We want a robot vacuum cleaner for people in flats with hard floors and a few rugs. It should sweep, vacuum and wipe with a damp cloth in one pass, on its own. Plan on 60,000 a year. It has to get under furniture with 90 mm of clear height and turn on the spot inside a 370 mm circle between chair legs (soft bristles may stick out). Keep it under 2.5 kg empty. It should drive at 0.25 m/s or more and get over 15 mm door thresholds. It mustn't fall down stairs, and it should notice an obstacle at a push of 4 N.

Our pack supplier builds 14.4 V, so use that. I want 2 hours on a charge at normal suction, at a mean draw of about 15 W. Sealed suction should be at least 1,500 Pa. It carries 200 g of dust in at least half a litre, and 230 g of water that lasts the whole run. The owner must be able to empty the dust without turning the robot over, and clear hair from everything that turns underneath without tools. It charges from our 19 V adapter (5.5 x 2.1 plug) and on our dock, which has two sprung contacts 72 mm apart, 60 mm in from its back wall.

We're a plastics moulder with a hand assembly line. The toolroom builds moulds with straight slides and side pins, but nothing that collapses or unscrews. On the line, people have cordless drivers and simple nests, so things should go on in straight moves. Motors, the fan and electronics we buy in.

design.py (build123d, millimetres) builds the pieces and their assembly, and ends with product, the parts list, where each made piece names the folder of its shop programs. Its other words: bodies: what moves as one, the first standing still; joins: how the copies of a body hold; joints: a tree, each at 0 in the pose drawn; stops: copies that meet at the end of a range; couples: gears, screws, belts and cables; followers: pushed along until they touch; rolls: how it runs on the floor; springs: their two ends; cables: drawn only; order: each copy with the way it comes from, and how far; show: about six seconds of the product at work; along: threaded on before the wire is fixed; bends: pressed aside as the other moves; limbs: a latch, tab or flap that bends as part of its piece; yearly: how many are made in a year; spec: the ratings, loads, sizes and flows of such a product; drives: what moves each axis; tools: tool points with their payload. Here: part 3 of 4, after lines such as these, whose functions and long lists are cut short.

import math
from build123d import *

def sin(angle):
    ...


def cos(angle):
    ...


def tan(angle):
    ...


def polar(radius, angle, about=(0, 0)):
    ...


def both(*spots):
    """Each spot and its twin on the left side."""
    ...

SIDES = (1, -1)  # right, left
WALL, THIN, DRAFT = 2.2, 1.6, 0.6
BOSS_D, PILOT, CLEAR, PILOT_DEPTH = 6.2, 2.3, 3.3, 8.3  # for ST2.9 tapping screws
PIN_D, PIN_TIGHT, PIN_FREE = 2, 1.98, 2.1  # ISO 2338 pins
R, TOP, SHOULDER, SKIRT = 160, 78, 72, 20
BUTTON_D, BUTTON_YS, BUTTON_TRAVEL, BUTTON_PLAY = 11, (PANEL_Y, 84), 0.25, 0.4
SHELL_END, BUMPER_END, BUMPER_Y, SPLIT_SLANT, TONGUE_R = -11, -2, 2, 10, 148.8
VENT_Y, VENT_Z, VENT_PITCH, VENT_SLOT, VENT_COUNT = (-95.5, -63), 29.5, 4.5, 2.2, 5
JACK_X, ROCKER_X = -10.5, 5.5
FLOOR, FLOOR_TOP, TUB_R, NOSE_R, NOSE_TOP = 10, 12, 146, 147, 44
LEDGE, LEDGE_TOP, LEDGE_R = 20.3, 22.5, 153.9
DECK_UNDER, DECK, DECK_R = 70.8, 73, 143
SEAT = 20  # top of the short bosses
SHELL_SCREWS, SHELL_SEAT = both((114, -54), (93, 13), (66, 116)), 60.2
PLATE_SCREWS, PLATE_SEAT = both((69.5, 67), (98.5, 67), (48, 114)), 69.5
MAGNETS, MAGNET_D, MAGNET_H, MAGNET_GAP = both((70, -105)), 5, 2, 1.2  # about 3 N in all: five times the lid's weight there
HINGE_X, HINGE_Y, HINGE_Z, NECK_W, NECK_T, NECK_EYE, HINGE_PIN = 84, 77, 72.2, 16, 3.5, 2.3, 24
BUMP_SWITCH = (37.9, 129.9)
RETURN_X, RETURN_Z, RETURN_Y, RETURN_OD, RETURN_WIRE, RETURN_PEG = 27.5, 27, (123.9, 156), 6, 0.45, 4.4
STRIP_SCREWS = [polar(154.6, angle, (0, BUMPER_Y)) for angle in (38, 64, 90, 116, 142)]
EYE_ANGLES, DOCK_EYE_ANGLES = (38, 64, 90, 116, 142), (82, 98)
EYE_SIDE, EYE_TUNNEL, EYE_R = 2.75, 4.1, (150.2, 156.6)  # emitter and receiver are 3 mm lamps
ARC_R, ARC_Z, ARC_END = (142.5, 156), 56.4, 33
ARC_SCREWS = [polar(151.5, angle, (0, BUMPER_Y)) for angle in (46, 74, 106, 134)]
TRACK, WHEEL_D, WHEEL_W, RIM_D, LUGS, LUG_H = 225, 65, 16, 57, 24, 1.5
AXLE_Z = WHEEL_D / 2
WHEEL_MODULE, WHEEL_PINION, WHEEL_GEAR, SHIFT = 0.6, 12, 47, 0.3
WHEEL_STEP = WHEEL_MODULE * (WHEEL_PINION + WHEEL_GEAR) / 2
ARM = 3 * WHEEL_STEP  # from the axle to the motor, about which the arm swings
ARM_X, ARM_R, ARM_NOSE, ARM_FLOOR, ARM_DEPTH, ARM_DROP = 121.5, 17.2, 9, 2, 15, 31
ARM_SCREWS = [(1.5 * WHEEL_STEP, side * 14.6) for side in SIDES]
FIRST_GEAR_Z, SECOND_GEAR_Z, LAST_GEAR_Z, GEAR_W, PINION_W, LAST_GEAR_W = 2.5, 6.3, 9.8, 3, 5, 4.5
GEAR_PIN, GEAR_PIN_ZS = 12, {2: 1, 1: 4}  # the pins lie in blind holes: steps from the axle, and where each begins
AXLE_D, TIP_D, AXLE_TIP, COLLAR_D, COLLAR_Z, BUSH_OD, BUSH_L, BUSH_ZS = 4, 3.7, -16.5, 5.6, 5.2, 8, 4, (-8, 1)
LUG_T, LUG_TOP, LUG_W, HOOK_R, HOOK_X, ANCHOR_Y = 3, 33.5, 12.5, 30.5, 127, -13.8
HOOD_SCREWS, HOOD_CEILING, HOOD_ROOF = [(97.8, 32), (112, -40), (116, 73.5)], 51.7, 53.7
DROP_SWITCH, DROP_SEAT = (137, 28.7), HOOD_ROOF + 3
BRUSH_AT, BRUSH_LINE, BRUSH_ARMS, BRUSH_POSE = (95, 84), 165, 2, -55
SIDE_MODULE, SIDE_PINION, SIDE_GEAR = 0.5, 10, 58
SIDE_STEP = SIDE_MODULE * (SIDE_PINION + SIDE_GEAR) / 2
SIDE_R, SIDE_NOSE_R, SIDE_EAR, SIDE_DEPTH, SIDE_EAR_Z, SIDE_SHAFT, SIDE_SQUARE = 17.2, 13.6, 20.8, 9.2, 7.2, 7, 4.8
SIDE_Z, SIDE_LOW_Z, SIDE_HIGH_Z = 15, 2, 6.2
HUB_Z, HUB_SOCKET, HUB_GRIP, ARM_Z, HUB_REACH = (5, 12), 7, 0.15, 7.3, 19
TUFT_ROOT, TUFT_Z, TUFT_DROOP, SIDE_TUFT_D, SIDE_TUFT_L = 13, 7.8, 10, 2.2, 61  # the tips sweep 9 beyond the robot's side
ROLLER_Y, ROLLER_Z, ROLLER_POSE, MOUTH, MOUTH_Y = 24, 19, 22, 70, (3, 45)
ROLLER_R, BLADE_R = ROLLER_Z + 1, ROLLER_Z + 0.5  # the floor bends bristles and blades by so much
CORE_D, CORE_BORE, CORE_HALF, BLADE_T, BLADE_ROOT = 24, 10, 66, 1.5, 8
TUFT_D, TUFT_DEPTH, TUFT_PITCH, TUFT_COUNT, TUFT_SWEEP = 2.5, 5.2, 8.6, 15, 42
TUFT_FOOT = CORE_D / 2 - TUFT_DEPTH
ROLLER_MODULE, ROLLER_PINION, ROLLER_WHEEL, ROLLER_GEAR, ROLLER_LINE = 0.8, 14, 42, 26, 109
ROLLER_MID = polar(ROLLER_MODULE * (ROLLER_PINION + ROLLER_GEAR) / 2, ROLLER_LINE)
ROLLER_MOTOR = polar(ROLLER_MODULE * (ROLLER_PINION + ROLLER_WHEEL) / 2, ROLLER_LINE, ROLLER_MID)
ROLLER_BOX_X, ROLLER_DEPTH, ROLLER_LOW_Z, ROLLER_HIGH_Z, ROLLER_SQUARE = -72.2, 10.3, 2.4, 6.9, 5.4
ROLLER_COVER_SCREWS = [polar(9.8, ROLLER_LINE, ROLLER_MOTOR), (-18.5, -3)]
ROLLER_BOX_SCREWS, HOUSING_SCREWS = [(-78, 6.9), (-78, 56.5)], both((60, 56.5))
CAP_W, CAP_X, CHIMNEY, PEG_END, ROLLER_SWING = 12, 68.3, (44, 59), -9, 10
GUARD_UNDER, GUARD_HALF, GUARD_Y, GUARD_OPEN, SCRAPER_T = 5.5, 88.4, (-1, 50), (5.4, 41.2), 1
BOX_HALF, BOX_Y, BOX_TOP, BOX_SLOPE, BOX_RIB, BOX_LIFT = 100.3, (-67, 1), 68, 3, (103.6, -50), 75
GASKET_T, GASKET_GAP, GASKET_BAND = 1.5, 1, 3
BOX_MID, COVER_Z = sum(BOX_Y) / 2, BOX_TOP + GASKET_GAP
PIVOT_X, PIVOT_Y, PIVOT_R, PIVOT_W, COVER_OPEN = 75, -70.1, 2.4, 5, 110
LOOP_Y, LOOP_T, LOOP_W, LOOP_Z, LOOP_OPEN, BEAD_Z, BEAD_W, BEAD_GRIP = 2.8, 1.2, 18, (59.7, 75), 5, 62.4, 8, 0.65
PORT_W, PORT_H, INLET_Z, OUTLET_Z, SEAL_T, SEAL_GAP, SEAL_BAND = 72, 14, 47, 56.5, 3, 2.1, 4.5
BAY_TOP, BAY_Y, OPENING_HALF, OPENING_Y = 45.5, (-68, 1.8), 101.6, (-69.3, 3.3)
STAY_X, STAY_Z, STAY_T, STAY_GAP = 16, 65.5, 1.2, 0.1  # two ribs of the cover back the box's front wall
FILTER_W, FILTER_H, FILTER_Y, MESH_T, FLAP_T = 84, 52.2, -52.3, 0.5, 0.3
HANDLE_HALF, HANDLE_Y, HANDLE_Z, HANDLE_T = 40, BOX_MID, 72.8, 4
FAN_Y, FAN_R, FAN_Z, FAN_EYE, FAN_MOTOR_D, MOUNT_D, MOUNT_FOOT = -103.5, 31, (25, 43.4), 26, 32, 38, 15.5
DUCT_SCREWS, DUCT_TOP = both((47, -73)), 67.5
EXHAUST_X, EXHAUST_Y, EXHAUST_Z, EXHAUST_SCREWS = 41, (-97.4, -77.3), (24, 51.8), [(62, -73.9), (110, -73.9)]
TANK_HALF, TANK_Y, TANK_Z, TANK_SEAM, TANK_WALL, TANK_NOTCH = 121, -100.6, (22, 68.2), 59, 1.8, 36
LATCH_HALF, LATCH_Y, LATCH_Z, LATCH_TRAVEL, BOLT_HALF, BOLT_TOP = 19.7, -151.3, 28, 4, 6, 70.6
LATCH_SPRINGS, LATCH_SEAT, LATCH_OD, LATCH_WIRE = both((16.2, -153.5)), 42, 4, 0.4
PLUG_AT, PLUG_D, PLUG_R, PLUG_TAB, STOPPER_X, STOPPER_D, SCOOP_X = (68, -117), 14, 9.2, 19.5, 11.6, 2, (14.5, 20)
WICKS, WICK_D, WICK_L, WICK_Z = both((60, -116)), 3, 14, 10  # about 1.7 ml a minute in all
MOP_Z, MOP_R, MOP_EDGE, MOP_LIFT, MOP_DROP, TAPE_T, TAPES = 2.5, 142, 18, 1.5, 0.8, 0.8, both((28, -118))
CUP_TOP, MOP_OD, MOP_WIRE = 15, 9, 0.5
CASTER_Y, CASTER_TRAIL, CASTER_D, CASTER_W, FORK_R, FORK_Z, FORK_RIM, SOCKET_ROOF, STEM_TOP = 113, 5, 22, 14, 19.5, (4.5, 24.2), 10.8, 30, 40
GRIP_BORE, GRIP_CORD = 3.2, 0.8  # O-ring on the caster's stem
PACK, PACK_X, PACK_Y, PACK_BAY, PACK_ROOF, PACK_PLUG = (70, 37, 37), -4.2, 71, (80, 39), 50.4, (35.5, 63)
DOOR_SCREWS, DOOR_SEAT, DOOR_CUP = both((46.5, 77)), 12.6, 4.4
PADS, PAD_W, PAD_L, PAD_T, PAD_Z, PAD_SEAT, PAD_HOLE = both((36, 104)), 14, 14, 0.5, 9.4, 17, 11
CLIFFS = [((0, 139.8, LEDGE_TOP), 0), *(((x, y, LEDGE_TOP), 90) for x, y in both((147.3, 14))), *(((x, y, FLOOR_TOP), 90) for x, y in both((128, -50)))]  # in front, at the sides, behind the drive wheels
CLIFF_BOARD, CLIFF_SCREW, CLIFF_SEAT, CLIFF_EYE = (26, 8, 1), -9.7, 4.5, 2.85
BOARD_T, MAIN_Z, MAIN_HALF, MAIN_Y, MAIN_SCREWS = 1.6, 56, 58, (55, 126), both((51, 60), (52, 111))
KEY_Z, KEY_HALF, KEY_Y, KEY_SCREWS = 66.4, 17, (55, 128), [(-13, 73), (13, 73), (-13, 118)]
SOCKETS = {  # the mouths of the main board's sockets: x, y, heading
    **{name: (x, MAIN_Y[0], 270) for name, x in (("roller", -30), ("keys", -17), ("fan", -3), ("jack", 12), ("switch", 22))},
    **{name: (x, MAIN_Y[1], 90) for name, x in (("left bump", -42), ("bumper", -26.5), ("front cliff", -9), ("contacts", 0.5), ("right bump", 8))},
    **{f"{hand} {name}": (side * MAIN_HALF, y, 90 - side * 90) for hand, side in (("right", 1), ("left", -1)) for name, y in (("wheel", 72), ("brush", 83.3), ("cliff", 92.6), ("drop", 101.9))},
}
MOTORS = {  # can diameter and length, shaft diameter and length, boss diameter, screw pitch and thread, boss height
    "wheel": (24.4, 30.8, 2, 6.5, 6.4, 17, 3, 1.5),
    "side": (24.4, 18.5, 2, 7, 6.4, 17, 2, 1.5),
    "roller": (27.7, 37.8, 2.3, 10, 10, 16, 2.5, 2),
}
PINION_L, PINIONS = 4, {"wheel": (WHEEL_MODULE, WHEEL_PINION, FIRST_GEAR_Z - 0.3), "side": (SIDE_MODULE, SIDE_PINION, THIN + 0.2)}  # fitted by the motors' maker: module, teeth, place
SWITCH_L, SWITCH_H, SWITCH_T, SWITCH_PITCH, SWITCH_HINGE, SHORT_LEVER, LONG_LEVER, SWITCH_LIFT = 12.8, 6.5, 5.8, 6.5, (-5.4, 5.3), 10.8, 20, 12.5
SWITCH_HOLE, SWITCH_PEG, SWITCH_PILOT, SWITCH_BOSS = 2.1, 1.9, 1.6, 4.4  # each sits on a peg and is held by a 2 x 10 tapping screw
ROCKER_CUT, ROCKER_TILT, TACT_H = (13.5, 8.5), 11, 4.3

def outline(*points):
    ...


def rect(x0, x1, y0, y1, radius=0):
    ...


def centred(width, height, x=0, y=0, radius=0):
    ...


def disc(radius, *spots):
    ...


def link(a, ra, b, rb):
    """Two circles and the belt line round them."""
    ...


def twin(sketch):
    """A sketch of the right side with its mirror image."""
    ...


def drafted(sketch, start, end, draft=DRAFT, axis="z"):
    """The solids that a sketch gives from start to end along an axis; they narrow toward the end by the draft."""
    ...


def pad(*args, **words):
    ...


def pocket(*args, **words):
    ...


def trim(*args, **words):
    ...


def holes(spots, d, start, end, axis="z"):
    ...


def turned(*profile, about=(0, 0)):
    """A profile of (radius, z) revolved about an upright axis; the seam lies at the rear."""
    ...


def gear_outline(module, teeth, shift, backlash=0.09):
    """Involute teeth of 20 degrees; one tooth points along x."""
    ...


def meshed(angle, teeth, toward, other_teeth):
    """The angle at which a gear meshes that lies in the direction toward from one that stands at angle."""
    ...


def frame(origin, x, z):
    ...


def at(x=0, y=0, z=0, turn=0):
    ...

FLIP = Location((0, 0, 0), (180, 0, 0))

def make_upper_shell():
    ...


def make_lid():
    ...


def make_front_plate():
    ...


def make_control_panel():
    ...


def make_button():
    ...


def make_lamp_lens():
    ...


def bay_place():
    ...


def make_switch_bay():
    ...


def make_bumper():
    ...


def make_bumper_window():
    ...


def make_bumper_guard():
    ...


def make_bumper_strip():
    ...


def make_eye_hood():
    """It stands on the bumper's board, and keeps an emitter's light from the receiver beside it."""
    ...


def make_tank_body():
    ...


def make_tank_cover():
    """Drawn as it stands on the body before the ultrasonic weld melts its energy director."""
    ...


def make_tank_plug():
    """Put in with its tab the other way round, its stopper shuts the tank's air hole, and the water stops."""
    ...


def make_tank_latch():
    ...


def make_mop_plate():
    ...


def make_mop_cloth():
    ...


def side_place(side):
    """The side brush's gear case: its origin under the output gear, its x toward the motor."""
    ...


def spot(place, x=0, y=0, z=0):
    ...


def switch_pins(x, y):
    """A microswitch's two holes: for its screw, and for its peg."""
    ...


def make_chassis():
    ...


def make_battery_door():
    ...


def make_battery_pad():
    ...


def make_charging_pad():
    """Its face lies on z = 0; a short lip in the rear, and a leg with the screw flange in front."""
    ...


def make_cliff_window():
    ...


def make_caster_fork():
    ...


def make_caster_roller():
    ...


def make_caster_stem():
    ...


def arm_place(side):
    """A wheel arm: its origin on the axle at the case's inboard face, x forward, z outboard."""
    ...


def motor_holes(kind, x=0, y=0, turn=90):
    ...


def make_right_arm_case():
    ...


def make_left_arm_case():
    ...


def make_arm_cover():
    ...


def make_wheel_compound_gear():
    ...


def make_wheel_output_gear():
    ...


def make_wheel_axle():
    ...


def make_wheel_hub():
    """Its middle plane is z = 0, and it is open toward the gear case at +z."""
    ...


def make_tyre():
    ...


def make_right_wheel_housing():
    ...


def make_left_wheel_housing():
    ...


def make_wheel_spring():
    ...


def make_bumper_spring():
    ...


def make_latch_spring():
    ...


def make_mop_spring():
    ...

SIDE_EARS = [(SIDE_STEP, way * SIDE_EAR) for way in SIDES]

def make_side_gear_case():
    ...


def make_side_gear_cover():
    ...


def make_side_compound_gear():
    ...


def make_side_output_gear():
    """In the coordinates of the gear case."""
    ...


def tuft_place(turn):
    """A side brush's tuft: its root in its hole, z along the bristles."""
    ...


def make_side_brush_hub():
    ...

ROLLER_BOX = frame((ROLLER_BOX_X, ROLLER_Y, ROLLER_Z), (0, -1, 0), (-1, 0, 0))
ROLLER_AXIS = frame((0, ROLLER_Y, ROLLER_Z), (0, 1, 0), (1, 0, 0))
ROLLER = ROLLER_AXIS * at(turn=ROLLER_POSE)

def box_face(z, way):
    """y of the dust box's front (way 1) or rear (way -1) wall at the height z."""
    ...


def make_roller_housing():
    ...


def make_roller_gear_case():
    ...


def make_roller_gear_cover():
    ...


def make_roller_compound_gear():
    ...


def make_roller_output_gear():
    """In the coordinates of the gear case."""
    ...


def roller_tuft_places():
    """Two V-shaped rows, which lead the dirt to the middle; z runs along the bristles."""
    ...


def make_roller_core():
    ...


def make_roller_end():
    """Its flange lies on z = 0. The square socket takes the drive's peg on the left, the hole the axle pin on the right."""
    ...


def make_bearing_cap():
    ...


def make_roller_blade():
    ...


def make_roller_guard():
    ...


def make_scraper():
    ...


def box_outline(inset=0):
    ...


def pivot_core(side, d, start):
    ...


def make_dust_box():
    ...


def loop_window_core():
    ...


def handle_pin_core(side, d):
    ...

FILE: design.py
def make_dust_box_cover():
    top, edge, (low, high) = COVER_Z + THIN, BOX_Y[1] + 0.5, LOOP_Z
    with BuildPart() as cover:
        pad(box_outline(-0.5), COVER_Z, top, 0)
        pad(box_outline(GASKET_BAND - 0.4) - box_outline(GASKET_BAND + 1.1), COVER_Z, COVER_Z - 3, BOX_SLOPE)  # the lip also keeps the filter down
        pad(rect(10 - BOX_HALF, BOX_HALF - 10, BOX_Y[1] - GASKET_BAND - 1.1, BOX_Y[1] - GASKET_BAND + 0.4), COVER_Z, COVER_Z - 7)
        root, face = BOX_Y[1] - GASKET_BAND, box_face(STAY_Z, 1) - THIN - STAY_GAP  # the stays keep the inlet's seal from pushing the wall out of the latch
        stay = outline((root, COVER_Z), (face + (COVER_Z - STAY_Z) * tan(DRAFT), COVER_Z), (face, STAY_Z), (root, STAY_Z - 3))
        add([drafted(stay, -R, R, 0, "x")[0] & width for width in drafted(twin(centred(STAY_T, 30, STAY_X)), COVER_Z, low)])
        reach = Vector(box_face(BOX_TOP - 1.8, -1) - PIVOT_Y, -1.8).rotate(Axis.Z, -COVER_OPEN)
        tail = (PIVOT_Y + reach.X, BOX_TOP + reach.Y)  # meets the box's wall when the cover stands open
        ear = outline(tail, (PIVOT_Y + 0.8, tail[1]), (BOX_Y[0] - 0.8, BOX_TOP - 0.8), (BOX_Y[0] - 0.6, COVER_Z), (BOX_Y[0], COVER_Z), (BOX_Y[0], top), (PIVOT_Y - 2, top), (tail[0] - 0.05, COVER_Z))
        for side in SIDES:
            pad(ear, side * (PIVOT_X - PIVOT_W - 0.2), side * (PIVOT_X - 0.2), 0, "x")
            add(pivot_core(side, PIN_FREE, PIVOT_X - PIVOT_W - 1), mode=Mode.SUBTRACT)
        out = LOOP_Y + LOOP_T  # the latch is a hairpin with a window, and a lip for the thumb
        loop = outline((edge - LOOP_T, top), (edge - LOOP_T + 0.1, high - 0.7), (edge - 0.4, high), (out - 0.8, high), (out - 0.05, high - 0.7), (out + 0.1, low + THIN), (out + 3, low + 1.3), (out + 3, low),
                       (LOOP_Y + 0.3, low), (LOOP_Y + 0.05, low + 0.5), (LOOP_Y - 0.1, high - LOOP_T), (edge + 0.05, high - LOOP_T), (edge, top))
        add(drafted(loop, -R, R, 0, "x")[0] & drafted(centred(LOOP_W, 30), low, high + 1)[0])
        add(loop_window_core(), mode=Mode.SUBTRACT)
        pad(twin(rect(HANDLE_HALF + 0.2, HANDLE_HALF + 3.2, HANDLE_Y - 3, HANDLE_Y + 3, 0.8)), top, HANDLE_Z + 2.2)  # lugs of the handle
        add(handle_pin_core(1, PIN_TIGHT) + handle_pin_core(-1, PIN_TIGHT), mode=Mode.SUBTRACT)
    return cover.part


def cover_gasket_outline():
    notches = twin(rect(STAY_X - STAY_T, STAY_X + STAY_T, BOX_MID, BOX_Y[1] - THIN, 0.5))  # for the cover's stays
    return box_outline(-0.5) - box_outline(GASKET_BAND - 0.5) - notches


def make_cover_gasket():
    with BuildPart() as gasket:
        extrude(cover_gasket_outline(), GASKET_T)
    return gasket.part


def make_box_handle():
    with BuildPart() as handle:
        plan = rect(-HANDLE_HALF, HANDLE_HALF, HANDLE_Y - 30, HANDLE_Y + 20, 9) - rect(HANDLE_T - HANDLE_HALF, HANDLE_HALF - HANDLE_T, HANDLE_Y - 25.5, HANDLE_Y + 30, 5)
        for way in SIDES:
            pad(plan & rect(-R, R, -R, HANDLE_Y + 3), HANDLE_Z, HANDLE_Z + way * (HANDLE_Z - COVER_Z - THIN), 2)
        trim(disc(HANDLE_Z - COVER_Z - THIN - 0.1, (HANDLE_Y, HANDLE_Z)) + rect(-R, HANDLE_Y, 0, TOP), -R, R, 0, "x")
        add(handle_pin_core(1, PIN_FREE) + handle_pin_core(-1, PIN_FREE), mode=Mode.SUBTRACT)
    return handle.part


FILTER_PLACE = frame((0, FILTER_Y, FLOOR_TOP + THIN), (1, 0, 0), (0, -cos(DRAFT), sin(DRAFT)))  # x across, y up, z toward the fan
FILTER_DEPTH, FILTER_WEDGE = FILTER_Y - box_face(FLOOR_TOP + THIN, -1) - THIN - GASKET_GAP, BOX_SLOPE + DRAFT


def make_filter_frame():
    """It wedges between the rails and the box's wall, where its squeezed gasket holds it with about 7 N."""
    with BuildPart() as tray:
        pad(rect(-FILTER_W / 2, FILTER_W / 2, 0, FILTER_H, 1.5) - rect(THIN - FILTER_W / 2, FILTER_W / 2 - THIN, THIN, FILTER_H - THIN), 0, 14)
        trim(outline((-1, -1), (60, -1), (60, FILTER_DEPTH + 60 * tan(FILTER_WEDGE)), (-1, FILTER_DEPTH - tan(FILTER_WEDGE))), -50, 50, 0, "x")
        with BuildSketch():
            add(rect(1 - FILTER_W / 2, FILTER_W / 2 - 1, 1, FILTER_H - 1))
            with Locations((0, FILTER_H / 2)):
                with GridLocations(19.4, 23.4, 4, 2):
                    RectangleRounded(17.4, 21.4, 1, mode=Mode.SUBTRACT)
        extrude(amount=1.2)
        pad(rect(-10, 10, FILTER_H - THIN, FILTER_H), 0, -7)  # pull tab
    return tray.part


def filter_gasket_outline():
    return centred(FILTER_W, FILTER_H - 0.2, radius=1.5) - centred(FILTER_W - 2 * GASKET_BAND, FILTER_H - 0.2 - 2 * GASKET_BAND, radius=1)


def make_filter_gasket():
    with BuildPart() as gasket:
        extrude(filter_gasket_outline(), GASKET_T)
    return gasket.part


def mesh_outline():
    return centred(FILTER_W - 2 * THIN - 0.2, FILTER_H - 2 * THIN - 0.2, radius=1)


def make_filter_mesh():
    with BuildPart() as mesh:
        extrude(mesh_outline(), MESH_T)
    return mesh.part


def flap_outline():
    return rect(-PORT_W / 2 - 3, PORT_W / 2 + 3, -PORT_H / 2 - 3, PORT_H / 2 + 9, 2)


def make_inlet_flap():
    with BuildPart() as flap:
        extrude(flap_outline(), FLAP_T)
    return flap.part


def port_seal_outline():
    return centred(PORT_W + 2 * SEAL_BAND, PORT_H + 2 * SEAL_BAND, radius=5) - centred(PORT_W, PORT_H, radius=2)


def make_port_seal():
    with BuildPart() as seal:
        extrude(port_seal_outline(), SEAL_T)
    return seal.part


def fan_seal_outline():
    return disc(FAN_EYE / 2 + 6) - disc(FAN_EYE / 2)


def make_fan_seal():
    with BuildPart() as seal:
        extrude(fan_seal_outline(), SEAL_T)
    return seal.part


def duct_outline(inset, front):
    r, half = 20 - inset, PORT_W / 2 + SEAL_BAND - inset * 1.5
    return disc(r, (0, FAN_Y)) + outline(polar(r, -35, (0, FAN_Y)), (half - 0.3, -75), (half + (front + 67) * 0.04, front), (-half - (front + 67) * 0.04, front), (0.3 - half, -75), polar(r, 215, (0, FAN_Y)))


def duct_room():
    return drafted(duct_outline(2, -30), 0, TOP, 0)[0] & drafted(rect(-60, 60, BAY_TOP + 1.6, DUCT_TOP - 1.6), -30, -130, axis="y")[0]


def make_fan_duct():
    mouth = lambda z: box_face(z, -1) - SEAL_GAP
    with BuildPart() as duct:
        pad(duct_outline(0, -66), BAY_TOP, DUCT_TOP)
        x, y = DUCT_SCREWS[0]
        pad(twin(link((x, y), 3.8, (x - 12, y), 3.8)), BAY_TOP, BAY_TOP + WALL, 0)
        pocket(outline((mouth(40), 40), (-50, 40), (-50, 70), (mouth(70), 70)), -60, 60, 0, "x")
        add(duct_room(), mode=Mode.SUBTRACT)
        pocket(disc(FAN_EYE / 2, (0, FAN_Y)) - centred(THIN, 30, 0, FAN_Y) - centred(30, THIN, 0, FAN_Y), BAY_TOP, BAY_TOP + 3, 0)  # a cross keeps fingers from the impeller
        holes(DUCT_SCREWS, CLEAR, BAY_TOP, BAY_TOP + WALL)
    return duct.part


def exhaust_outline(inset=0):
    rear, front = EXHAUST_Y[0] + inset, EXHAUST_Y[1] - inset
    return outline((EXHAUST_X + inset, rear), (165, rear), (165, front + 30), (114 + inset / 4, front), (EXHAUST_X + inset, front))


def exhaust_rooms():
    inlet = rect(EXHAUST_X - 2, EXHAUST_X + 4, EXHAUST_Y[0] + THIN, EXHAUST_Y[1] - THIN)
    return drafted(exhaust_outline(THIN), EXHAUST_Z[0], EXHAUST_Z[1] - THIN) + drafted(inlet, EXHAUST_Z[0], FAN_Z[1] - 0.6)


def make_exhaust_duct():
    with BuildPart() as duct:
        pad(exhaust_outline() & disc(R - WALL - 0.3) & rect(0, R, -R, VENT_Y[1] + 2.5), *EXHAUST_Z)
        for x, y in EXHAUST_SCREWS:
            pad(link((x, y), 3.2, (x, y - 4), 3.2), EXHAUST_Z[0], EXHAUST_Z[0] + WALL, 0)
        add(exhaust_rooms(), mode=Mode.SUBTRACT)
        holes(EXHAUST_SCREWS, CLEAR, EXHAUST_Z[0], EXHAUST_Z[0] + WALL)
    return duct.part


def make_fan_mount():
    inner, outer, top = FAN_MOTOR_D / 2 - 0.35, MOUNT_D / 2 + 0.15, FAN_Z[0]
    with BuildPart() as mount:
        add(turned((inner, MOUNT_FOOT), (outer - 0.6, MOUNT_FOOT), (outer, MOUNT_FOOT + 1.5), (outer + 0.1, top - 3), (26, top - 3), (26, top), (inner, top)))
    return mount.part


# ======================================================================== Boards
def main_board_outline():
    half, (rear, front) = MAIN_HALF, MAIN_Y
    return outline((-half, rear), (half, rear), (half, front - 10), (half - 10, front), (10 - half, front), (-half, front - 10)) - disc(1.6, *MAIN_SCREWS)


def button_board_outline():
    return rect(-KEY_HALF, KEY_HALF, *KEY_Y, 2) - disc(1.2, *KEY_SCREWS)


def bumper_board_outline():
    """Its parts face the floor in the robot."""
    centre = (0, BUMPER_Y)
    sector = outline(centre, polar(400, ARC_END, centre), polar(400, 180 - ARC_END, centre))
    return ((disc(ARC_R[1], centre) - disc(ARC_R[0], centre)) & sector) - disc(1.2, *ARC_SCREWS)


def cliff_board_outline():
    return centred(*CLIFF_BOARD[:2], radius=1) - disc(1.2, (CLIFF_SCREW, 0))


def bare_board(plan, thickness=BOARD_T):
    with BuildPart() as board:
        extrude(plan, thickness, dir=(0, 0, 1))
    return board.part


def make_main_board():
    return bare_board(main_board_outline())


def make_button_board():
    return bare_board(button_board_outline())


def make_bumper_board():
    return bare_board(bumper_board_outline())


def make_cliff_board():
    return bare_board(cliff_board_outline(), CLIFF_BOARD[2])


# ======================================================================== Bought parts
def revolved(*profile):
    with BuildPart() as part:
        add(turned(*profile))
    return part.part


def make_screw(d, length, head, height, tapping=True):
    """A pan head with a cross recess."""
    tip = [(0.1 * d, -length), (d / 2, 0.8 * d - length)] if tapping else [(0.38 * d, -length), (d / 2, 0.12 * d - length)]
    with BuildPart() as screw:
        add(turned((0, -length), *tip, (d / 2, 0), (head / 2, 0), (head / 2, 0.5 * height), (0.31 * head, height), (0, height)))
        pocket(centred(0.5 * head, 0.11 * head) + centred(0.11 * head, 0.5 * head), height, 0.5 * height, 0)
    return screw.part


def make_pin(d, length, edge=0.2):
    r = d / 2
    return revolved((0, 0), (r - edge, 0), (r, edge), (r, length - edge), (r - edge, length), (0, length))


def make_ring(bore, od, length):
    return revolved((bore / 2, 0), (od / 2, 0), (od / 2, length), (bore / 2, length))


def make_bush():
    a, b = AXLE_D / 2, BUSH_OD / 2
    return revolved((a, 0.2), (a + 0.2, 0), (b - 0.2, 0), (b, 0.2), (b, BUSH_L - 0.2), (b - 0.2, BUSH_L), (a + 0.2, BUSH_L), (a, BUSH_L - 0.2))


def make_motor(kind):
    """The front lies on z = 0, the shaft points to +z, and the screws lie along y."""
    d, length, shaft, _, boss, _, thread, boss_h = MOTORS[kind]
    with BuildPart() as motor:
        add(turned((0, boss_h), (boss / 2, boss_h), (boss / 2, 0), (d / 2 - 0.8, 0), (d / 2, -0.8), (d / 2, 3 - length), (d / 2 - 0.4, 3 - length), (d / 2 - 0.4, -length), (3, -length), (3, -length - 1), (0, -length - 1)))
        pad(twin(centred(0.4, 2.4, d / 3)), -length, -length - 3, 0)  # terminals
        if kind == "wheel":  # the encoder's board and its two Hall sensors
            pad(disc(11), -length - 1, -length - 2, 0)
            pad(centred(3, 1.5, 0, 7.2) + centred(1.5, 3, 7.2, 0), -length - 2, -length - 5, 0)
        holes(motor_holes(kind), thread, 0, -4)
        holes([(0, 0)], shaft + 0.04, boss_h, -length - 3)
    return motor.part


def make_rotor(kind):
    _, length, shaft, reach, *_ = MOTORS[kind]
    with BuildPart() as rotor:
        pad(disc(shaft / 2), reach, -length - 0.8, 0)
        if kind in PINIONS:
            module, teeth, z = PINIONS[kind]
            extrude(gear_outline(module, teeth, SHIFT).moved(at(z=z)), PINION_L, dir=(0, 0, 1))
        if kind == "wheel":  # the encoder's magnet
            pad(disc(shaft / 2), -length, -length - 3, 0)
            pad(disc(5.8), -length - 2.6, -length - 5.2, 0)
    return rotor.part


def make_roller_pinion():
    r = MOTORS["roller"][2] / 2 - 0.015
    with BuildPart() as pinion:
        extrude(gear_outline(ROLLER_MODULE, ROLLER_PINION, SHIFT), PINION_L, dir=(0, 0, 1))
        add(turned((0, 0), (r + 0.2, 0), (r, 0.3), (r, PINION_L), (0, PINION_L)), mode=Mode.SUBTRACT)
    return pinion.part


def make_fan_housing():
    low, high = FAN_Z
    rear, front = EXHAUST_Y[0] + 2.1 - FAN_Y, EXHAUST_Y[1] - 2.1 - FAN_Y
    with BuildPart() as fan:
        pad(disc(FAN_R), low, high, 0)
        fillet(fan.edges().filter_by(GeomType.CIRCLE), 2)
        pad(rect(0, EXHAUST_X + 4, rear, front), low + 0.6, high - 0.8, 0)
        pad(disc(FAN_MOTOR_D / 2), low, FLOOR_TOP + 2, 0)
        pocket(disc(FAN_R - 1.8) + rect(0, 60, rear + 1.2, front - 1.2), low + 1.8, high - 2, 0)
        holes([(0, 0)], FAN_EYE, high, high - 2)
        holes([(0, 0)], 3.04, low + 2, FLOOR_TOP + 3)
        holes([polar(13, 60 * k) for k in range(6)], 3, low + 2, FLOOR_TOP + 2)  # the impeller's back draws cooling air through the motor and its driver
    return fan.part


def make_fan_impeller():
    low, high = FAN_Z[0] + 2.2, FAN_Z[1] - 2.6
    with BuildPart() as impeller:
        add(turned((0, FLOOR_TOP + 3.2), (1.5, FLOOR_TOP + 3.2), (1.5, low), (25, low), (25, low + 1.2), (8, low + 1.2), (3, low + 6), (0, low + 6)))
        blade = (disc(16.5, (13, 13)) - disc(15.6, (13, 13))) & (disc(24.8) - disc(10)) & rect(0, 30, -10, 9)
        with PolarLocations(0, 7):
            add(drafted(blade, low + 1, high - 0.5, 0))
        pad(disc(25) - disc(FAN_EYE / 2), high - 1, high, 0)
    return impeller.part


def make_battery():
    """Four 18650 cells, two by two, in a shrink sleeve."""
    with BuildPart() as pack:
        pad(centred(PACK[1], PACK[2], 0, PACK[2] / 2, 9), -PACK[0] / 2, PACK[0] / 2, 0, "x")
    return pack.part


def make_microswitch_case():
    with BuildPart() as case:
        pad(rect(-SWITCH_L / 2, SWITCH_L / 2, -1.5, SWITCH_H - 1.5, 0.4), 0, SWITCH_T, 0)
        with Locations(*((x, -3.25, SWITCH_T / 2) for x in (-5.08, 0, 5.08))):
            Box(0.5, 3.5, 1.2)  # terminals
        holes(switch_pins(0, 0), SWITCH_HOLE, 0, SWITCH_T)
        with Locations((-1.5, 3.6, SWITCH_T / 2)):
            Box(2.5, 2.8, 1.7, mode=Mode.SUBTRACT)
        holes([SWITCH_HINGE], 1.3, 1.2, SWITCH_T - 1.2)
    return case.part


def make_microswitch_lever(length):
    with BuildPart() as lever:
        with Locations(at(*SWITCH_HINGE, SWITCH_T / 2, SWITCH_LIFT)):
            Cylinder(0.6, 3.2)
            with Locations((length / 2, 0, 0)):
                Box(length, 0.3, 3.2)
        pad(disc(0.8, (-1.5, SWITCH_T / 2)), 4, 6.06, 0, "y")  # the plunger follows the lever
    return lever.part

def make_rocker_housing():
    long, wide = ROCKER_CUT
    with BuildPart() as housing:
        pad(centred(15, 10.5, radius=1), 0, 1.5, 0)
        pad(centred(long - 0.3, wide - 0.3), 0, -10.5, 0)
        end = long / 2 - 0.2
        pad(twin(outline((end, -0.8), (end + 0.2, -THIN), (end + 0.75, -THIN - 0.1), (end, -6.8))), -1.9, 1.9, 0, "y")  # snap wedges
        pocket(centred(long - 2.3, wide - 1.7), 1.5, -4, 0)
        holes([(0, 0.75)], 1.3, 0.4 - wide / 2, wide / 2 - 0.4, "y")
        pad(centred(0.8, 2.8) + centred(0.8, 2.8, -5), -10.5, -16.5, 0)  # tabs
    return housing.part


def make_rocker():
    r, wide = ROCKER_CUT[0] / 2 - 1.3, ROCKER_CUT[1] / 2
    with BuildPart() as rocker:
        section = disc(r) & outline((0, 1.05), (r, 1.05 + r * tan(ROCKER_TILT)), (r, -2), (-r, -2), (-r, 1.05 + r * tan(ROCKER_TILT)))
        with Locations(Location((0, 0, 0.75), (0, -ROCKER_TILT, 0))):
            add(drafted(section, 1 - wide, wide - 1, 0, "y") + drafted(disc(0.6), 0.45 - wide, wide - 0.45, 0, "y"))
    return rocker.part


def make_jack():
    return revolved((2.85, 2), (4.6, 2), (5, 1.4), (5, 0), (4, 0), (4, -8), (3.25, -8), (3.25, -13), (0, -13), (0, 0.5), (1, 0), (1, -7), (2.85, -7))


def make_jack_nut():
    with BuildPart() as nut:
        with BuildSketch():
            RegularPolygon(6.5, 6, major_radius=False, rotation=30)
            Circle(4, mode=Mode.SUBTRACT)
        extrude(amount=4)
    return nut.part


def make_tact_body():
    leg = [(2.7, 1), (2.7, 1.3), (3.7, 1.3), (3.7, 0.3), (4.5, 0.3), (4.5, 0), (3.4, 0), (3.4, 1)]
    with BuildPart() as body:
        pad(centred(6, 6), 0, 3.1, 0)
        pad(centred(5.7, 5.7), 3.1, 3.5, 0)  # the steel cover
        pad(disc(0.42, *both((2.28, 2.28), (2.28, -2.28))), 3.5, 3.7, 0)
        holes([(0, 0)], 3.7, 3.5, 2.2)
        for y in (-2.25, 2.25):
            pad(twin(outline(*leg)), y - 0.35, y + 0.35, 0, "y")
    return body.part


def make_tact_plunger():
    return revolved((0, 2.7), (1.75, 2.7), (1.75, TACT_H - 0.15), (1.6, TACT_H), (0, TACT_H))


def make_o_ring():
    with BuildPart() as ring:
        Torus((GRIP_BORE + GRIP_CORD) / 2, GRIP_CORD / 2)
    return ring.part


def make_side_tuft():
    r, tip = SIDE_TUFT_D / 2 + 0.1, 0.7
    bend = tip + (SIDE_TUFT_L * sin(TUFT_DROOP) - TUFT_Z) / cos(TUFT_DROOP)
    with BuildPart() as tuft:
        Cylinder(r, 7, align=(Align.CENTER, Align.CENTER, Align.MIN))
        with BuildSketch(Plane.XY.offset(7)):
            Circle(r)
        with BuildSketch(Plane.XY.offset(36)):
            Ellipse(2.2, 1)
        with BuildSketch(Plane.XY.offset(SIDE_TUFT_L)):
            with Locations((0, bend)):
                Ellipse(3.4, tip)
        loft(ruled=True)
    return tuft.part


def make_roller_tuft():
    r, tip = TUFT_D / 2 + 0.1, 2
    length = math.sqrt(ROLLER_R**2 - tip**2) - TUFT_FOOT
    return revolved((0, 0), (r, 0), (r, TUFT_DEPTH + 0.2), (tip, length), (0, length))


def make_pleated_filter():
    half, folds, deep = FILTER_W / 2 - THIN - 0.1, 16, 6.6
    xs = [-half + k * half / folds for k in range(2 * folds + 1)]
    with BuildPart() as paper:
        pleats = outline(*((x, (deep - 1) * (k % 2)) for k, x in enumerate(xs)), *((x, (deep - 1) * (k % 2) + 1) for k, x in reversed(list(enumerate(xs)))))
        pad(pleats, THIN + 0.1, FILTER_H - THIN - 0.1, 0, "y")
        pad(rect(-half, half, THIN + 0.1, FILTER_H - THIN - 0.1) - rect(0.5 - half, half - 0.5, THIN + 0.6, FILTER_H - THIN - 0.6), 0, deep, 0)
    return paper.part


def make_hook_tape():
    with BuildPart() as tape:
        extrude(centred(40, 16), TAPE_T)
    return tape.part


# ======================================================================== Places
def switch_place(x, y, z, way):
    """A microswitch lying on its pegs, its lever forward and the lever's tip toward way * x."""
    return frame((x, y, z + SWITCH_T * (way < 0)), (way, 0, 0), (0, 0, way))


def along_x(x, y, z):
    return frame((x, y, z), (0, 1, 0), (1, 0, 0))


def along_y(x, y, z):
    return frame((x, y, z), (1, 0, 0), (0, 1, 0))


def on_box(z, way, off):
    """A place off the dust box's front (way 1) or rear (way -1) wall; its z points into the box."""
    return frame((0, box_face(z, way) + way * off, z), (way, 0, 0), (0, -way * cos(BOX_SLOPE), sin(BOX_SLOPE)))


def from_above(spots, z):
    return [at(x, y, z) for x, y in spots]


def from_below(spots, z):
    return [at(x, y, z) * FLIP for x, y in spots]


def train(start, toward, *stages):
    """The angles of the gears in a row, from the output's angle; each stage is (wheel, pinion)."""
    angles = [start]
    for wheel, pinion in stages:
        angles.append(meshed(angles[-1], wheel, toward, pinion))
    return angles


ARMS, SIDE_CASES, BAY = [arm_place(side) for side in SIDES], [side_place(side) for side in SIDES], bay_place()
WHEEL_TRAIN = train(0, 0, *[(WHEEL_GEAR, WHEEL_PINION)] * 3)
SIDE_TRAINS = [train(side * (BRUSH_POSE - BRUSH_LINE), 0, *[(SIDE_GEAR, SIDE_PINION)] * 2) for side in SIDES]
ROLLER_TRAIN = train(-ROLLER_POSE, ROLLER_LINE, (ROLLER_GEAR, ROLLER_PINION), (ROLLER_WHEEL, ROLLER_PINION))
BRUSHES = [case * at(z=-SIDE_Z, turn=angles[0]) for case, angles in zip(SIDE_CASES, SIDE_TRAINS)]
SIDE_MOTORS = [case * at(2 * SIDE_STEP, 0, SIDE_DEPTH + THIN) * FLIP for case in SIDE_CASES]
ROLLER_DRIVE = ROLLER_BOX * at(*ROLLER_MOTOR, 0, ROLLER_LINE)
DROP_SWITCHES = [switch_place(side * DROP_SWITCH[0], DROP_SWITCH[1], DROP_SEAT, -side) for side in SIDES]
BUMP_SWITCHES = [switch_place(side * BUMP_SWITCH[0], BUMP_SWITCH[1], LEDGE_TOP, side) for side in SIDES]
CLIFF_PLACES = [at(*place, turn) for place, turn in CLIFFS]
ARC_BOARD = frame((0, 0, ARC_Z + BOARD_T), (-1, 0, 0), (0, 0, -1))
CASTER_AXLE = (0, CASTER_Y - CASTER_TRAIL, CASTER_D / 2)

if __name__ == "__main__":
    screw, small_screw = make_screw(2.9, 9.5, 5.5, 2.4), make_screw(2.2, 6.5, 4.2, 1.83)
    wheel_motor_screw, side_motor_screw, roller_motor_screw = make_screw(3, 5, 5.6, 2.4, False), make_screw(2, 4, 4, 1.6, False), make_screw(2.5, 5, 5, 2.1, False)
    switch_screw = make_screw(2, 10, 3.8, 1.66)
    long_pin, gear_pin, short_pin, magnet, bush = make_pin(PIN_D, HINGE_PIN), make_pin(PIN_D, GEAR_PIN), make_pin(PIN_D, 10), make_pin(MAGNET_D, MAGNET_H), make_bush()
    switch_case, short_lever, long_lever, tact_body, tact_plunger = make_microswitch_case(), make_microswitch_lever(SHORT_LEVER), make_microswitch_lever(LONG_LEVER), make_tact_body(), make_tact_plunger()
    button, charging_pad, cliff_window, cliff_board = make_button(), make_charging_pad(), make_cliff_window(), make_cliff_board()
    arm_cover, wheel_gear, wheel_output, axle, hub, tyre = make_arm_cover(), make_wheel_compound_gear(), make_wheel_output_gear(), make_wheel_axle(), make_wheel_hub(), make_tyre()
    wheel_motor, wheel_rotor, side_motor, side_rotor = make_motor("wheel"), make_rotor("wheel"), make_motor("side"), make_rotor("side")
    side_case, side_cover, side_gear, side_output, side_hub = make_side_gear_case(), make_side_gear_cover(), make_side_compound_gear(), make_side_output_gear(), make_side_brush_hub()
    side_tuft, roller_tuft, roller_end, blade, port_seal = make_side_tuft(), make_roller_tuft(), make_roller_end(), make_roller_blade(), make_port_seal()
    wheel_spring, bumper_spring, latch_spring, mop_spring = make_wheel_spring(), make_bumper_spring(), make_latch_spring(), make_mop_spring()
    felt_washer, wick, hook_tape, eye_hood = make_ring(SIDE_SHAFT, 11, 1), make_pin(WICK_D, WICK_L), make_hook_tape(), make_eye_hood()

    assembly = Compound(children=[
        at() * make_chassis(),  # Chassis-1
        at() * make_upper_shell(),  # Upper shell-1
        *[place * screw for place in from_below(SHELL_SCREWS, SHELL_SEAT - WALL)],  # Shell screw
        at() * make_lid(),  # Lid-1
        *[along_x(side * HINGE_X - HINGE_PIN / 2, HINGE_Y, HINGE_Z) * long_pin for side in SIDES],  # Lid pin
        *[place * magnet for place in from_above(MAGNETS, DECK)],  # Lid magnet
        *[place * magnet for place in from_below(MAGNETS, DECK - MAGNET_GAP)],  # Deck magnet
        at() * make_front_plate(),  # Front plate-1
        *[place * small_screw for place in from_below(PLATE_SCREWS, PLATE_SEAT - THIN)],  # Plate screw
        at() * make_control_panel(),  # Control panel-1
        at() * make_lamp_lens(),  # Lamp lens-1
        *[at(0, y) * button for y in BUTTON_YS],  # Button
        at(z=KEY_Z) * make_button_board(),  # Button board-1
        *[at(0, y, KEY_Z + BOARD_T) * tact_body for y in BUTTON_YS],  # Tactile switch
        *[at(0, y, KEY_Z + BOARD_T) * tact_plunger for y in BUTTON_YS],  # Tactile switch plunger
        *[place * small_screw for place in from_below(KEY_SCREWS, KEY_Z)],  # Button board screw
        at(z=MAIN_Z) * make_main_board(),  # Main board-1
        *[place * screw for place in from_above(MAIN_SCREWS, MAIN_Z + BOARD_T)],  # Main board screw
        BAY * make_switch_bay(),  # Switch bay-1
        BAY * at(JACK_X) * make_jack(),  # Charging socket-1
        BAY * at(JACK_X, 0, -THIN) * FLIP * make_jack_nut(),  # Socket nut-1
        BAY * at(ROCKER_X) * make_rocker_housing(),  # Power switch-1
        BAY * at(ROCKER_X) * make_rocker(),  # Power switch rocker-1

        at() * make_bumper(),  # Bumper-1
        at() * make_bumper_window(),  # Bumper window-1
        at() * make_bumper_guard(),  # Bumper guard-1
        at() * make_bumper_strip(),  # Bumper strip-1
        *[place * small_screw for place in from_below(STRIP_SCREWS, SKIRT - THIN)],  # Strip screw
        ARC_BOARD * make_bumper_board(),  # Bumper board-1
        *[ARC_BOARD * at(*polar(EYE_R[0], angle, (0, BUMPER_Y)), BOARD_T, angle - 90) * eye_hood for angle in EYE_ANGLES],  # Eye hood
        *[place * small_screw for place in from_below(ARC_SCREWS, ARC_Z)],  # Bumper board screw
        *[along_y(side * RETURN_X, RETURN_Y[0], RETURN_Z) * bumper_spring for side in SIDES],  # Bumper spring
        *[place * switch_case for place in BUMP_SWITCHES],  # Bumper switch
        *[place * long_lever for place in BUMP_SWITCHES],  # Bumper switch lever
        *[place * switch_screw for place in from_above(both(switch_pins(*BUMP_SWITCH)[0]), LEDGE_TOP + SWITCH_T)],  # Bumper switch screw

        at() * make_tank_body(),  # Tank body-1
        at() * make_tank_cover(),  # Tank cover-1
        at(*PLUG_AT, TANK_Z[1] - TANK_WALL) * make_tank_plug(),  # Tank plug-1
        at() * make_tank_latch(),  # Tank latch-1
        *[place * latch_spring for place in from_above(LATCH_SPRINGS, LATCH_Z - LATCH_TRAVEL)],  # Latch spring
        *[place * wick for place in from_above(WICKS, WICK_Z)],  # Wick
        at() * make_mop_plate(),  # Mop plate-1
        *[place * mop_spring for place in from_above(WICKS, CUP_TOP)],  # Mop spring
        *[place * hook_tape for place in from_below(TAPES, MOP_Z + TAPE_T - 0.3)],  # Hook tape
        at() * make_mop_cloth(),  # Mop cloth-1

        at(PACK_X, PACK_Y, FLOOR_TOP) * make_battery(),  # Battery-1
        at(PACK_X, PACK_Y, PACK_ROOF) * FLIP * make_battery_pad(),  # Battery pad-1
        at() * make_battery_door(),  # Battery door-1
        *[place * screw for place in from_below(DOOR_SCREWS, DOOR_SEAT)],  # Door screw
        *[place * charging_pad for place in from_above(PADS, PAD_Z)],  # Charging contact
        *[at(x, y + PAD_HOLE, PAD_SEAT + PAD_T) * small_screw for x, y in PADS],  # Contact screw
        *[place * cliff_window for place in CLIFF_PLACES],  # Drop sensor window
        *[place * at(z=CLIFF_SEAT + CLIFF_BOARD[2]) * FLIP * cliff_board for place in CLIFF_PLACES],  # Drop sensor board
        *[place * at(CLIFF_SCREW, 0, CLIFF_SEAT + CLIFF_BOARD[2]) * small_screw for place in CLIFF_PLACES],  # Drop sensor screw

        at(0, CASTER_Y) * make_caster_fork(),  # Caster fork-1
        at(0, CASTER_Y, FORK_Z[1]) * make_caster_stem(),  # Caster stem-1
        at(0, CASTER_Y, STEM_TOP + GRIP_CORD / 2) * make_o_ring(),  # Caster grip ring-1
        along_x(*CASTER_AXLE) * make_caster_roller(),  # Caster roller-1
        along_x(*CASTER_AXLE) * at(z=-10) * make_pin(3, 20),  # Caster pin-1

        at() * make_right_wheel_housing(),  # Right wheel housing-1
        at() * make_left_wheel_housing(),  # Left wheel housing-1
        *[place * screw for place in from_above(both(*HOOD_SCREWS), AXLE_Z + WALL)],  # Wheel housing screw
        ARMS[0] * make_right_arm_case(),  # Right arm case-1
        ARMS[1] * make_left_arm_case(),  # Left arm case-1
        *[arm * arm_cover for arm in ARMS],  # Arm cover
        *[arm * place * small_screw for place in from_above(ARM_SCREWS, ARM_DEPTH + 2) for arm in ARMS],  # Arm cover screw
        *[arm * at(ARM) * wheel_motor for arm in ARMS],  # Wheel motor
        *[arm * at(ARM, turn=WHEEL_TRAIN[3]) * wheel_rotor for arm in ARMS],  # Wheel motor rotor
        *[arm * place * wheel_motor_screw for place in from_above(motor_holes("wheel", ARM), ARM_FLOOR) for arm in ARMS],  # Wheel motor screw, nylon patch
        *[arm * at(k * WHEEL_STEP, 0, z) * gear_pin for k, z in GEAR_PIN_ZS.items() for arm in ARMS],  # Wheel gear pin
        *[arm * at(k * WHEEL_STEP, 0, z, WHEEL_TRAIN[k]) * wheel_gear for k, z in ((2, FIRST_GEAR_Z), (1, SECOND_GEAR_Z)) for arm in ARMS],  # Wheel compound gear
        *[arm * at(z=LAST_GEAR_Z) * wheel_output for arm in ARMS],  # Wheel output gear
        *[arm * at(z=z) * bush for z in BUSH_ZS for arm in ARMS],  # Axle bush
        *[arm * axle for arm in ARMS],  # Wheel axle
        *[arm * at(z=TRACK / 2 - ARM_X) * hub for arm in ARMS],  # Wheel hub
        *[arm * at(z=TRACK / 2 - ARM_X, turn=180 / LUGS / 2) * tyre for arm in ARMS],  # Tyre
        *[along_y(side * HOOK_X, ANCHOR_Y, AXLE_Z + HOOK_R) * wheel_spring for side in SIDES],  # Wheel spring
        *[place * switch_case for place in DROP_SWITCHES],  # Wheel drop switch
        *[place * short_lever for place in DROP_SWITCHES],  # Wheel drop switch lever
        *[place * switch_screw for place in from_above(both(switch_pins(*DROP_SWITCH)[0]), DROP_SEAT + SWITCH_T)],  # Drop switch screw

        *[case * side_case for case in SIDE_CASES],  # Side gear case
        *[case * side_cover for case in SIDE_CASES],  # Side gear cover
        *[case * place * screw for place in from_above(SIDE_EARS, SIDE_DEPTH + THIN) for case in SIDE_CASES],  # Side gear screw
        *[place * side_motor for place in SIDE_MOTORS],  # Side motor
        *[place * at(turn=-angles[2]) * side_rotor for place, angles in zip(SIDE_MOTORS, SIDE_TRAINS)],  # Side motor rotor
        *[motor * place * side_motor_screw for place in from_above(motor_holes("side"), THIN) for motor in SIDE_MOTORS],  # Side motor screw, nylon patch
        *[case * at(SIDE_STEP, 0, 0.4) * short_pin for case in SIDE_CASES],  # Side gear pin
        *[case * at(SIDE_STEP, 0, SIDE_HIGH_Z + 2.5, angles[1]) * FLIP * side_gear for case, angles in zip(SIDE_CASES, SIDE_TRAINS)],  # Side compound gear
        *[case * at(turn=angles[0]) * side_output for case, angles in zip(SIDE_CASES, SIDE_TRAINS)],  # Side output gear
        *[brush * at(z=HUB_Z[1]) * felt_washer for brush in BRUSHES],  # Felt washer
        *[brush * side_hub for brush in BRUSHES],  # Side brush hub
        *[brush * tuft_place(k * 360 / BRUSH_ARMS) * side_tuft for k in range(BRUSH_ARMS) for brush in BRUSHES],  # Side brush tuft

        at() * make_roller_housing(),  # Roller housing-1
        *[place * screw for place in from_above(HOUSING_SCREWS + ROLLER_BOX_SCREWS, SEAT + WALL)],  # Roller unit screw
        ROLLER_BOX * make_roller_gear_case(),  # Roller gear case-1
        ROLLER_BOX * make_roller_gear_cover(),  # Roller gear cover-1
        *[ROLLER_BOX * place * small_screw for place in from_above(ROLLER_COVER_SCREWS, ROLLER_DEPTH + THIN)],  # Roller cover screw
        ROLLER_DRIVE * make_motor("roller"),  # Roller motor-1
        ROLLER_DRIVE * make_rotor("roller"),  # Roller motor rotor-1
        *[ROLLER_DRIVE * place * roller_motor_screw for place in from_above(motor_holes("roller"), 2)],  # Roller motor screw, nylon patch
        ROLLER_BOX * at(*ROLLER_MOTOR, ROLLER_HIGH_Z - 1, ROLLER_TRAIN[2]) * make_roller_pinion(),  # Roller pinion-1
        ROLLER_BOX * at(*ROLLER_MID) * gear_pin,  # Roller gear pin-1
        ROLLER_BOX * at(*ROLLER_MID, ROLLER_HIGH_Z + GEAR_W, ROLLER_TRAIN[1]) * FLIP * make_roller_compound_gear(),  # Roller compound gear-1
        ROLLER_BOX * at(turn=ROLLER_TRAIN[0]) * make_roller_output_gear(),  # Roller output gear-1
        ROLLER_BOX * at(z=-4) * make_ring(10.6, 16, 5),  # Drive bearing outer ring-1
        ROLLER_BOX * at(z=-4) * make_ring(8, 10.6, 5),  # Drive bearing inner ring-1
        ROLLER * make_roller_core(),  # Roller core-1
        *[ROLLER * place * roller_end for place in (at(z=CORE_HALF), at(z=-CORE_HALF) * FLIP)],  # Roller end
        *[ROLLER * frame((-way * BLADE_T / 2, 0, 0), (0, way, 0), (way, 0, 0)) * blade for way in SIDES],  # Roller blade
        *[ROLLER * place * roller_tuft for place in roller_tuft_places()],  # Roller tuft
        ROLLER_AXIS * at(z=CAP_X + 5.5 - 24) * make_pin(3.005, 24),  # Roller pin-1
        ROLLER_AXIS * at(z=CAP_X + 2) * make_ring(4.3, 7, 3),  # End bearing outer ring-1
        ROLLER_AXIS * at(z=CAP_X + 2) * make_ring(3, 4.3, 3),  # End bearing inner ring-1
        ROLLER_AXIS * at(z=CAP_X) * make_bearing_cap(),  # Bearing cap-1
        at() * make_roller_guard(),  # Roller guard-1
        frame((0, GUARD_OPEN[0] + SCRAPER_T, 0), (1, 0, 0), (0, -1, 0)) * make_scraper(),  # Scraper-1

        at() * make_dust_box(),  # Dust box-1
        at() * make_dust_box_cover(),  # Dust box cover-1
        at(z=COVER_Z - GASKET_T) * make_cover_gasket(),  # Cover gasket-1
        *[along_x(side * PIVOT_X - PIVOT_W, PIVOT_Y, BOX_TOP) * short_pin for side in SIDES],  # Cover pin
        at() * make_box_handle(),  # Box handle-1
        *[along_x(side * (HANDLE_HALF - 1.6) - 5, HANDLE_Y, HANDLE_Z) * short_pin for side in SIDES],  # Handle pin
        on_box(INLET_Z, 1, -THIN) * make_inlet_flap(),  # Inlet flap-1
        FILTER_PLACE * make_filter_frame(),  # Filter frame-1
        FILTER_PLACE * at(0, FILTER_H / 2, 1.2) * make_filter_mesh(),  # Filter mesh-1
        FILTER_PLACE * at(z=1.2 + MESH_T) * make_pleated_filter(),  # Pleated filter-1
        FILTER_PLACE * Location((0, 0, FILTER_DEPTH), (FILTER_WEDGE, 0, 0)) * at(0, FILTER_H / 2) * make_filter_gasket(),  # Filter gasket-1
        *[on_box(z, way, SEAL_GAP) * port_seal for z, way in ((INLET_Z, 1), (OUTLET_Z, -1))],  # Port seal
        at() * make_fan_duct(),  # Fan duct-1
        *[place * screw for place in from_above(DUCT_SCREWS, BAY_TOP + WALL)],  # Fan duct screw
        at(0, FAN_Y, BAY_TOP) * FLIP * make_fan_seal(),  # Fan seal-1
        at(0, FAN_Y) * make_fan_mount(),  # Fan mount-1
        at(0, FAN_Y) * make_fan_housing(),  # Fan-1
        at(0, FAN_Y) * make_fan_impeller(),  # Fan impeller-1
        at() * make_exhaust_duct(),  # Exhaust duct-1
        *[place * screw for place in from_above(EXHAUST_SCREWS, EXHAUST_Z[0] + WALL)],  # Exhaust duct screw
    ])


# ======================================================================== Product
UP, DOWN, RIGHT, LEFT, AHEAD, BEHIND = (0, 0, 1), (0, 0, -1), (1, 0, 0), (-1, 0, 0), (0, 1, 0), (0, -1, 0)
HANDS = ((1, "right", 1), (2, "left", -1))  # number of the copy, name, sign of x
SHELL_PAINT, GLOSS, BLACK, GREY, SMOKE, NATURAL = "#4b4c4e paint", "#1d2029 plastic", "#1b1b1c plastic", "#55585c plastic", "#3c3d3f plastic", "#ecebe4 plastic"


def copies(name, count, first=1, step=1):
    return [f"{name}-{first + k * step}" for k in range(count)]


def made(material, finish, *names, **words):
    return {name: {"folder": name.lower().replace(" ", "_"), "material": material, "finish": finish, **words} for name in names}


def bought(title, *names, **words):
    return {name: {"bought": title, **words} for name in names}


def motor_unit(kind, title, grams, rotor_grams):
    thread = MOTORS[kind][6]
    threads = [{"male": False, "d": thread, "pitch": {2: 0.4, 2.5: 0.45, 3: 0.5}[thread], "from": [x, y, 0], "to": [x, y, -4]} for x, y in motor_holes(kind)]
    name = f"{kind.title()} motor"
    return {**bought(title, name, finish="zinc steel", material="steel", grams=grams, threads=threads),
            **bought(title, f"{name} rotor", finish="brass" if kind in PINIONS else "steel", material="steel", grams=rotor_grams)}


def hinge(name, on, at, axis, **words):
    return {"name": name, "type": "hinge", "on": on, "moves": name, "at": at, "axis": axis, **words}


def slide(name, on, at, axis, travel, **words):
    return {"name": name, "type": "slide", "on": on, "moves": name, "at": at, "axis": axis, "range": [0, travel], **words}


def gears(follows, drive, wheel, pinion, *between):
    return {"follows": follows, "drive": drive, "ratio": -wheel / pinion, "between": list(between)}


def put(names, way=None, travel=80):
    step = {"put": [names] if isinstance(names, str) else names}
    return {**step, "from": way, "travel": travel} if way else step


def group(name, *steps):
    return {"group": name, "steps": list(steps)}


def aim(place, x=0, y=0, z=1):
    return tuple(round(a - b, 3) for a, b in zip(spot(place, x, y, z), spot(place)))


def lead(d, colour, *way):
    """A cable through points; a point is (x, y, z) on the frame, or (x, y, z, body)."""
    points = [Vector(point[:3]) for point in way]
    legs = [(b - a).normalized() for a, b in zip(points, points[1:])]
    headings = [(before + after).normalized() for before, after in zip(legs[:1] + legs, legs + legs[-1:])]
    through = [[point[3] if len(point) > 3 else "frame", [round(v, 2) for v in point[:3]], [round(v, 3) for v in heading]] for point, heading in zip(way, headings)]
    return {"d": d, "finish": f"{colour} plastic", "through": through}


def socket(name, off=0):
    """The first two points of a cable that leaves one of the main board's sockets."""
    x, y, heading = SOCKETS[name]
    return [(*polar(run, heading, polar(off, heading + 90, (x, y))), MAIN_Z + BOARD_T + 2.2) for run in (-2, 4)]


def wires(name, d, way, *ends, beside=(0.7, 0.7, 0.7), pins=(-0.8, 0.8)):
    """A red and a black wire that run side by side from a socket, each to its own last points."""
    return [lead(d, colour, *socket(name, pin), *(tuple(v + off * d * step for v, step in zip(point, beside)) for point in way), *end) for colour, off, pin, end in zip(("red", "black"), (-0.8, 0.8), pins, ends)]


def ribbon(d, count, *way, across=None):
    """Cores that lie side by side along the points; they start level, or in a row along across."""
    points, places = [Vector(point[:3]) for point in way], []
    across = Vector(across) if across else (points[1] - points[0]).cross(Vector(UP))
    for before, point, after in zip(points[:1] + points, points, points[1:] + points[-1:]):
        heading = (after - before).normalized()
        across = (across - heading * across.dot(heading)).normalized()
        places.append([point + across * d * (k - (count - 1) / 2) for k in range(count)])
    return [lead(d, ("red", "black", "yellow", "white", "blue")[k % 5], *((*row[k], *point[3:]) for row, point in zip(places, way))) for k in range(count)]


def terminal(place, x, y, z, way):
    """The last two points of a wire, which comes to a terminal from that way."""
    return [spot(place, *(v + 4 * step for v, step in zip((x, y, z), way))), spot(place, x, y, z)]


def motor_terminals(kind, place):
    return [terminal(place, way * MOTORS[kind][0] / 3, 0, -MOTORS[kind][1] - 2.5, DOWN) for way in SIDES]


def switch_terminals(place):
    """The wires come to a microswitch from above."""
    return [terminal(at(), *spot(place, x, -4.3, SWITCH_T / 2), UP) for x in (-5.08, 0)]


pieces = {
    **made("ABS", SHELL_PAINT, "Upper shell", "Bumper"),
    **made("ABS", GLOSS, "Lid", "Front plate"),
    **made("ABS", BLACK, "Chassis", "Battery door", "Switch bay", "Bumper strip", "Eye hood", "Mop plate", "Right wheel housing", "Left wheel housing", "Right arm case", "Left arm case", "Arm cover",
           "Roller housing", "Roller gear case", "Roller gear cover", "Roller guard", "Fan duct", "Exhaust duct"),
    **made("ABS", GREY, "Wheel hub", "Roller core", "Roller end", "Bearing cap", "Dust box", "Dust box cover", "Box handle", "Filter frame"),
    **made("ABS", SMOKE, "Tank body", "Tank cover"),
    **made("PC", "#54483f plastic", "Control panel"),
    **made("PC", "#a9a6a2 plastic", "Button", "Lamp lens"),
    **made("PC", "#141416 plastic", "Bumper window"),
    **made("PC", "clear", "Drop sensor window"),
    **made("acetal (POM)", "#2e2f31 plastic", "Tank latch", "Caster fork"),
    **made("acetal (POM)", NATURAL, "Wheel compound gear", "Wheel output gear", "Side compound gear", "Side output gear", "Roller compound gear", "Roller output gear"),
    **made("PA6", BLACK, "Caster roller", "Side gear case", "Side gear cover"),
    **made("TPU", "#222223 rubber", "Side brush hub"),
    **made("TPE", "#222223 rubber", "Tyre", "Bumper guard", "Tank plug", "Fan mount"),
    **made("rubber", "#3a3a3c rubber", "Roller blade", "Scraper", "Inlet flap"),
    **made("foam", "black foam", "Port seal", "Fan seal", "Cover gasket", "Filter gasket", "Battery pad"),
    **made("felt", "#8d9499 felt", "Mop cloth"),
    **made("fabric", "white fabric", "Filter mesh"),
    **made("brass C260", "nickel", "Charging contact"),
    **made("cold-heading steel C10C", "nickel", "Wheel axle", "Caster stem"),
    **made("spring steel", "steel", "Wheel spring", "Bumper spring"),
    **made("stainless steel 304", "stainless steel", "Latch spring", "Mop spring"),
    **made("FR4", "green", "Main board", "Button board", "Bumper board"),
    **made("FR4", "black", "Drop sensor board"),
    **bought("TAPPING 2.9x9.5", "Shell screw", "Main board screw", "Door screw", "Wheel housing screw", "Side gear screw", "Roller unit screw", "Fan duct screw", "Exhaust duct screw"),
    **bought("TAPPING 2.2x6.5", "Plate screw", "Button board screw", "Strip screw", "Bumper board screw", "Contact screw", "Drop sensor screw", "Arm cover screw", "Roller cover screw"),
    **bought("TAPPING 2x10", "Bumper switch screw", "Drop switch screw"),
    **bought("ISO7045 M3x5", "Wheel motor screw, nylon patch"),
    **bought("ISO7045 M2.5x5", "Roller motor screw, nylon patch"),
    **bought("ISO7045 M2x4", "Side motor screw, nylon patch"),
    **bought("ISO2338 2x24", "Lid pin"),
    **bought("ISO2338 2x12", "Wheel gear pin", "Roller gear pin"),
    **bought("ISO2338 2x10", "Side gear pin"),
    **bought("knurled steel pin 2 x 10", "Handle pin", "Cover pin", finish="nickel", material="steel", grams=0.25),
    **bought("steel pin 3 x 20, knurled at one end", "Caster pin", finish="nickel", material="steel", grams=1.1),
    **bought("steel pin 3 m6 x 24, knurled at one end", "Roller pin", finish="nickel", material="steel", grams=1.3),
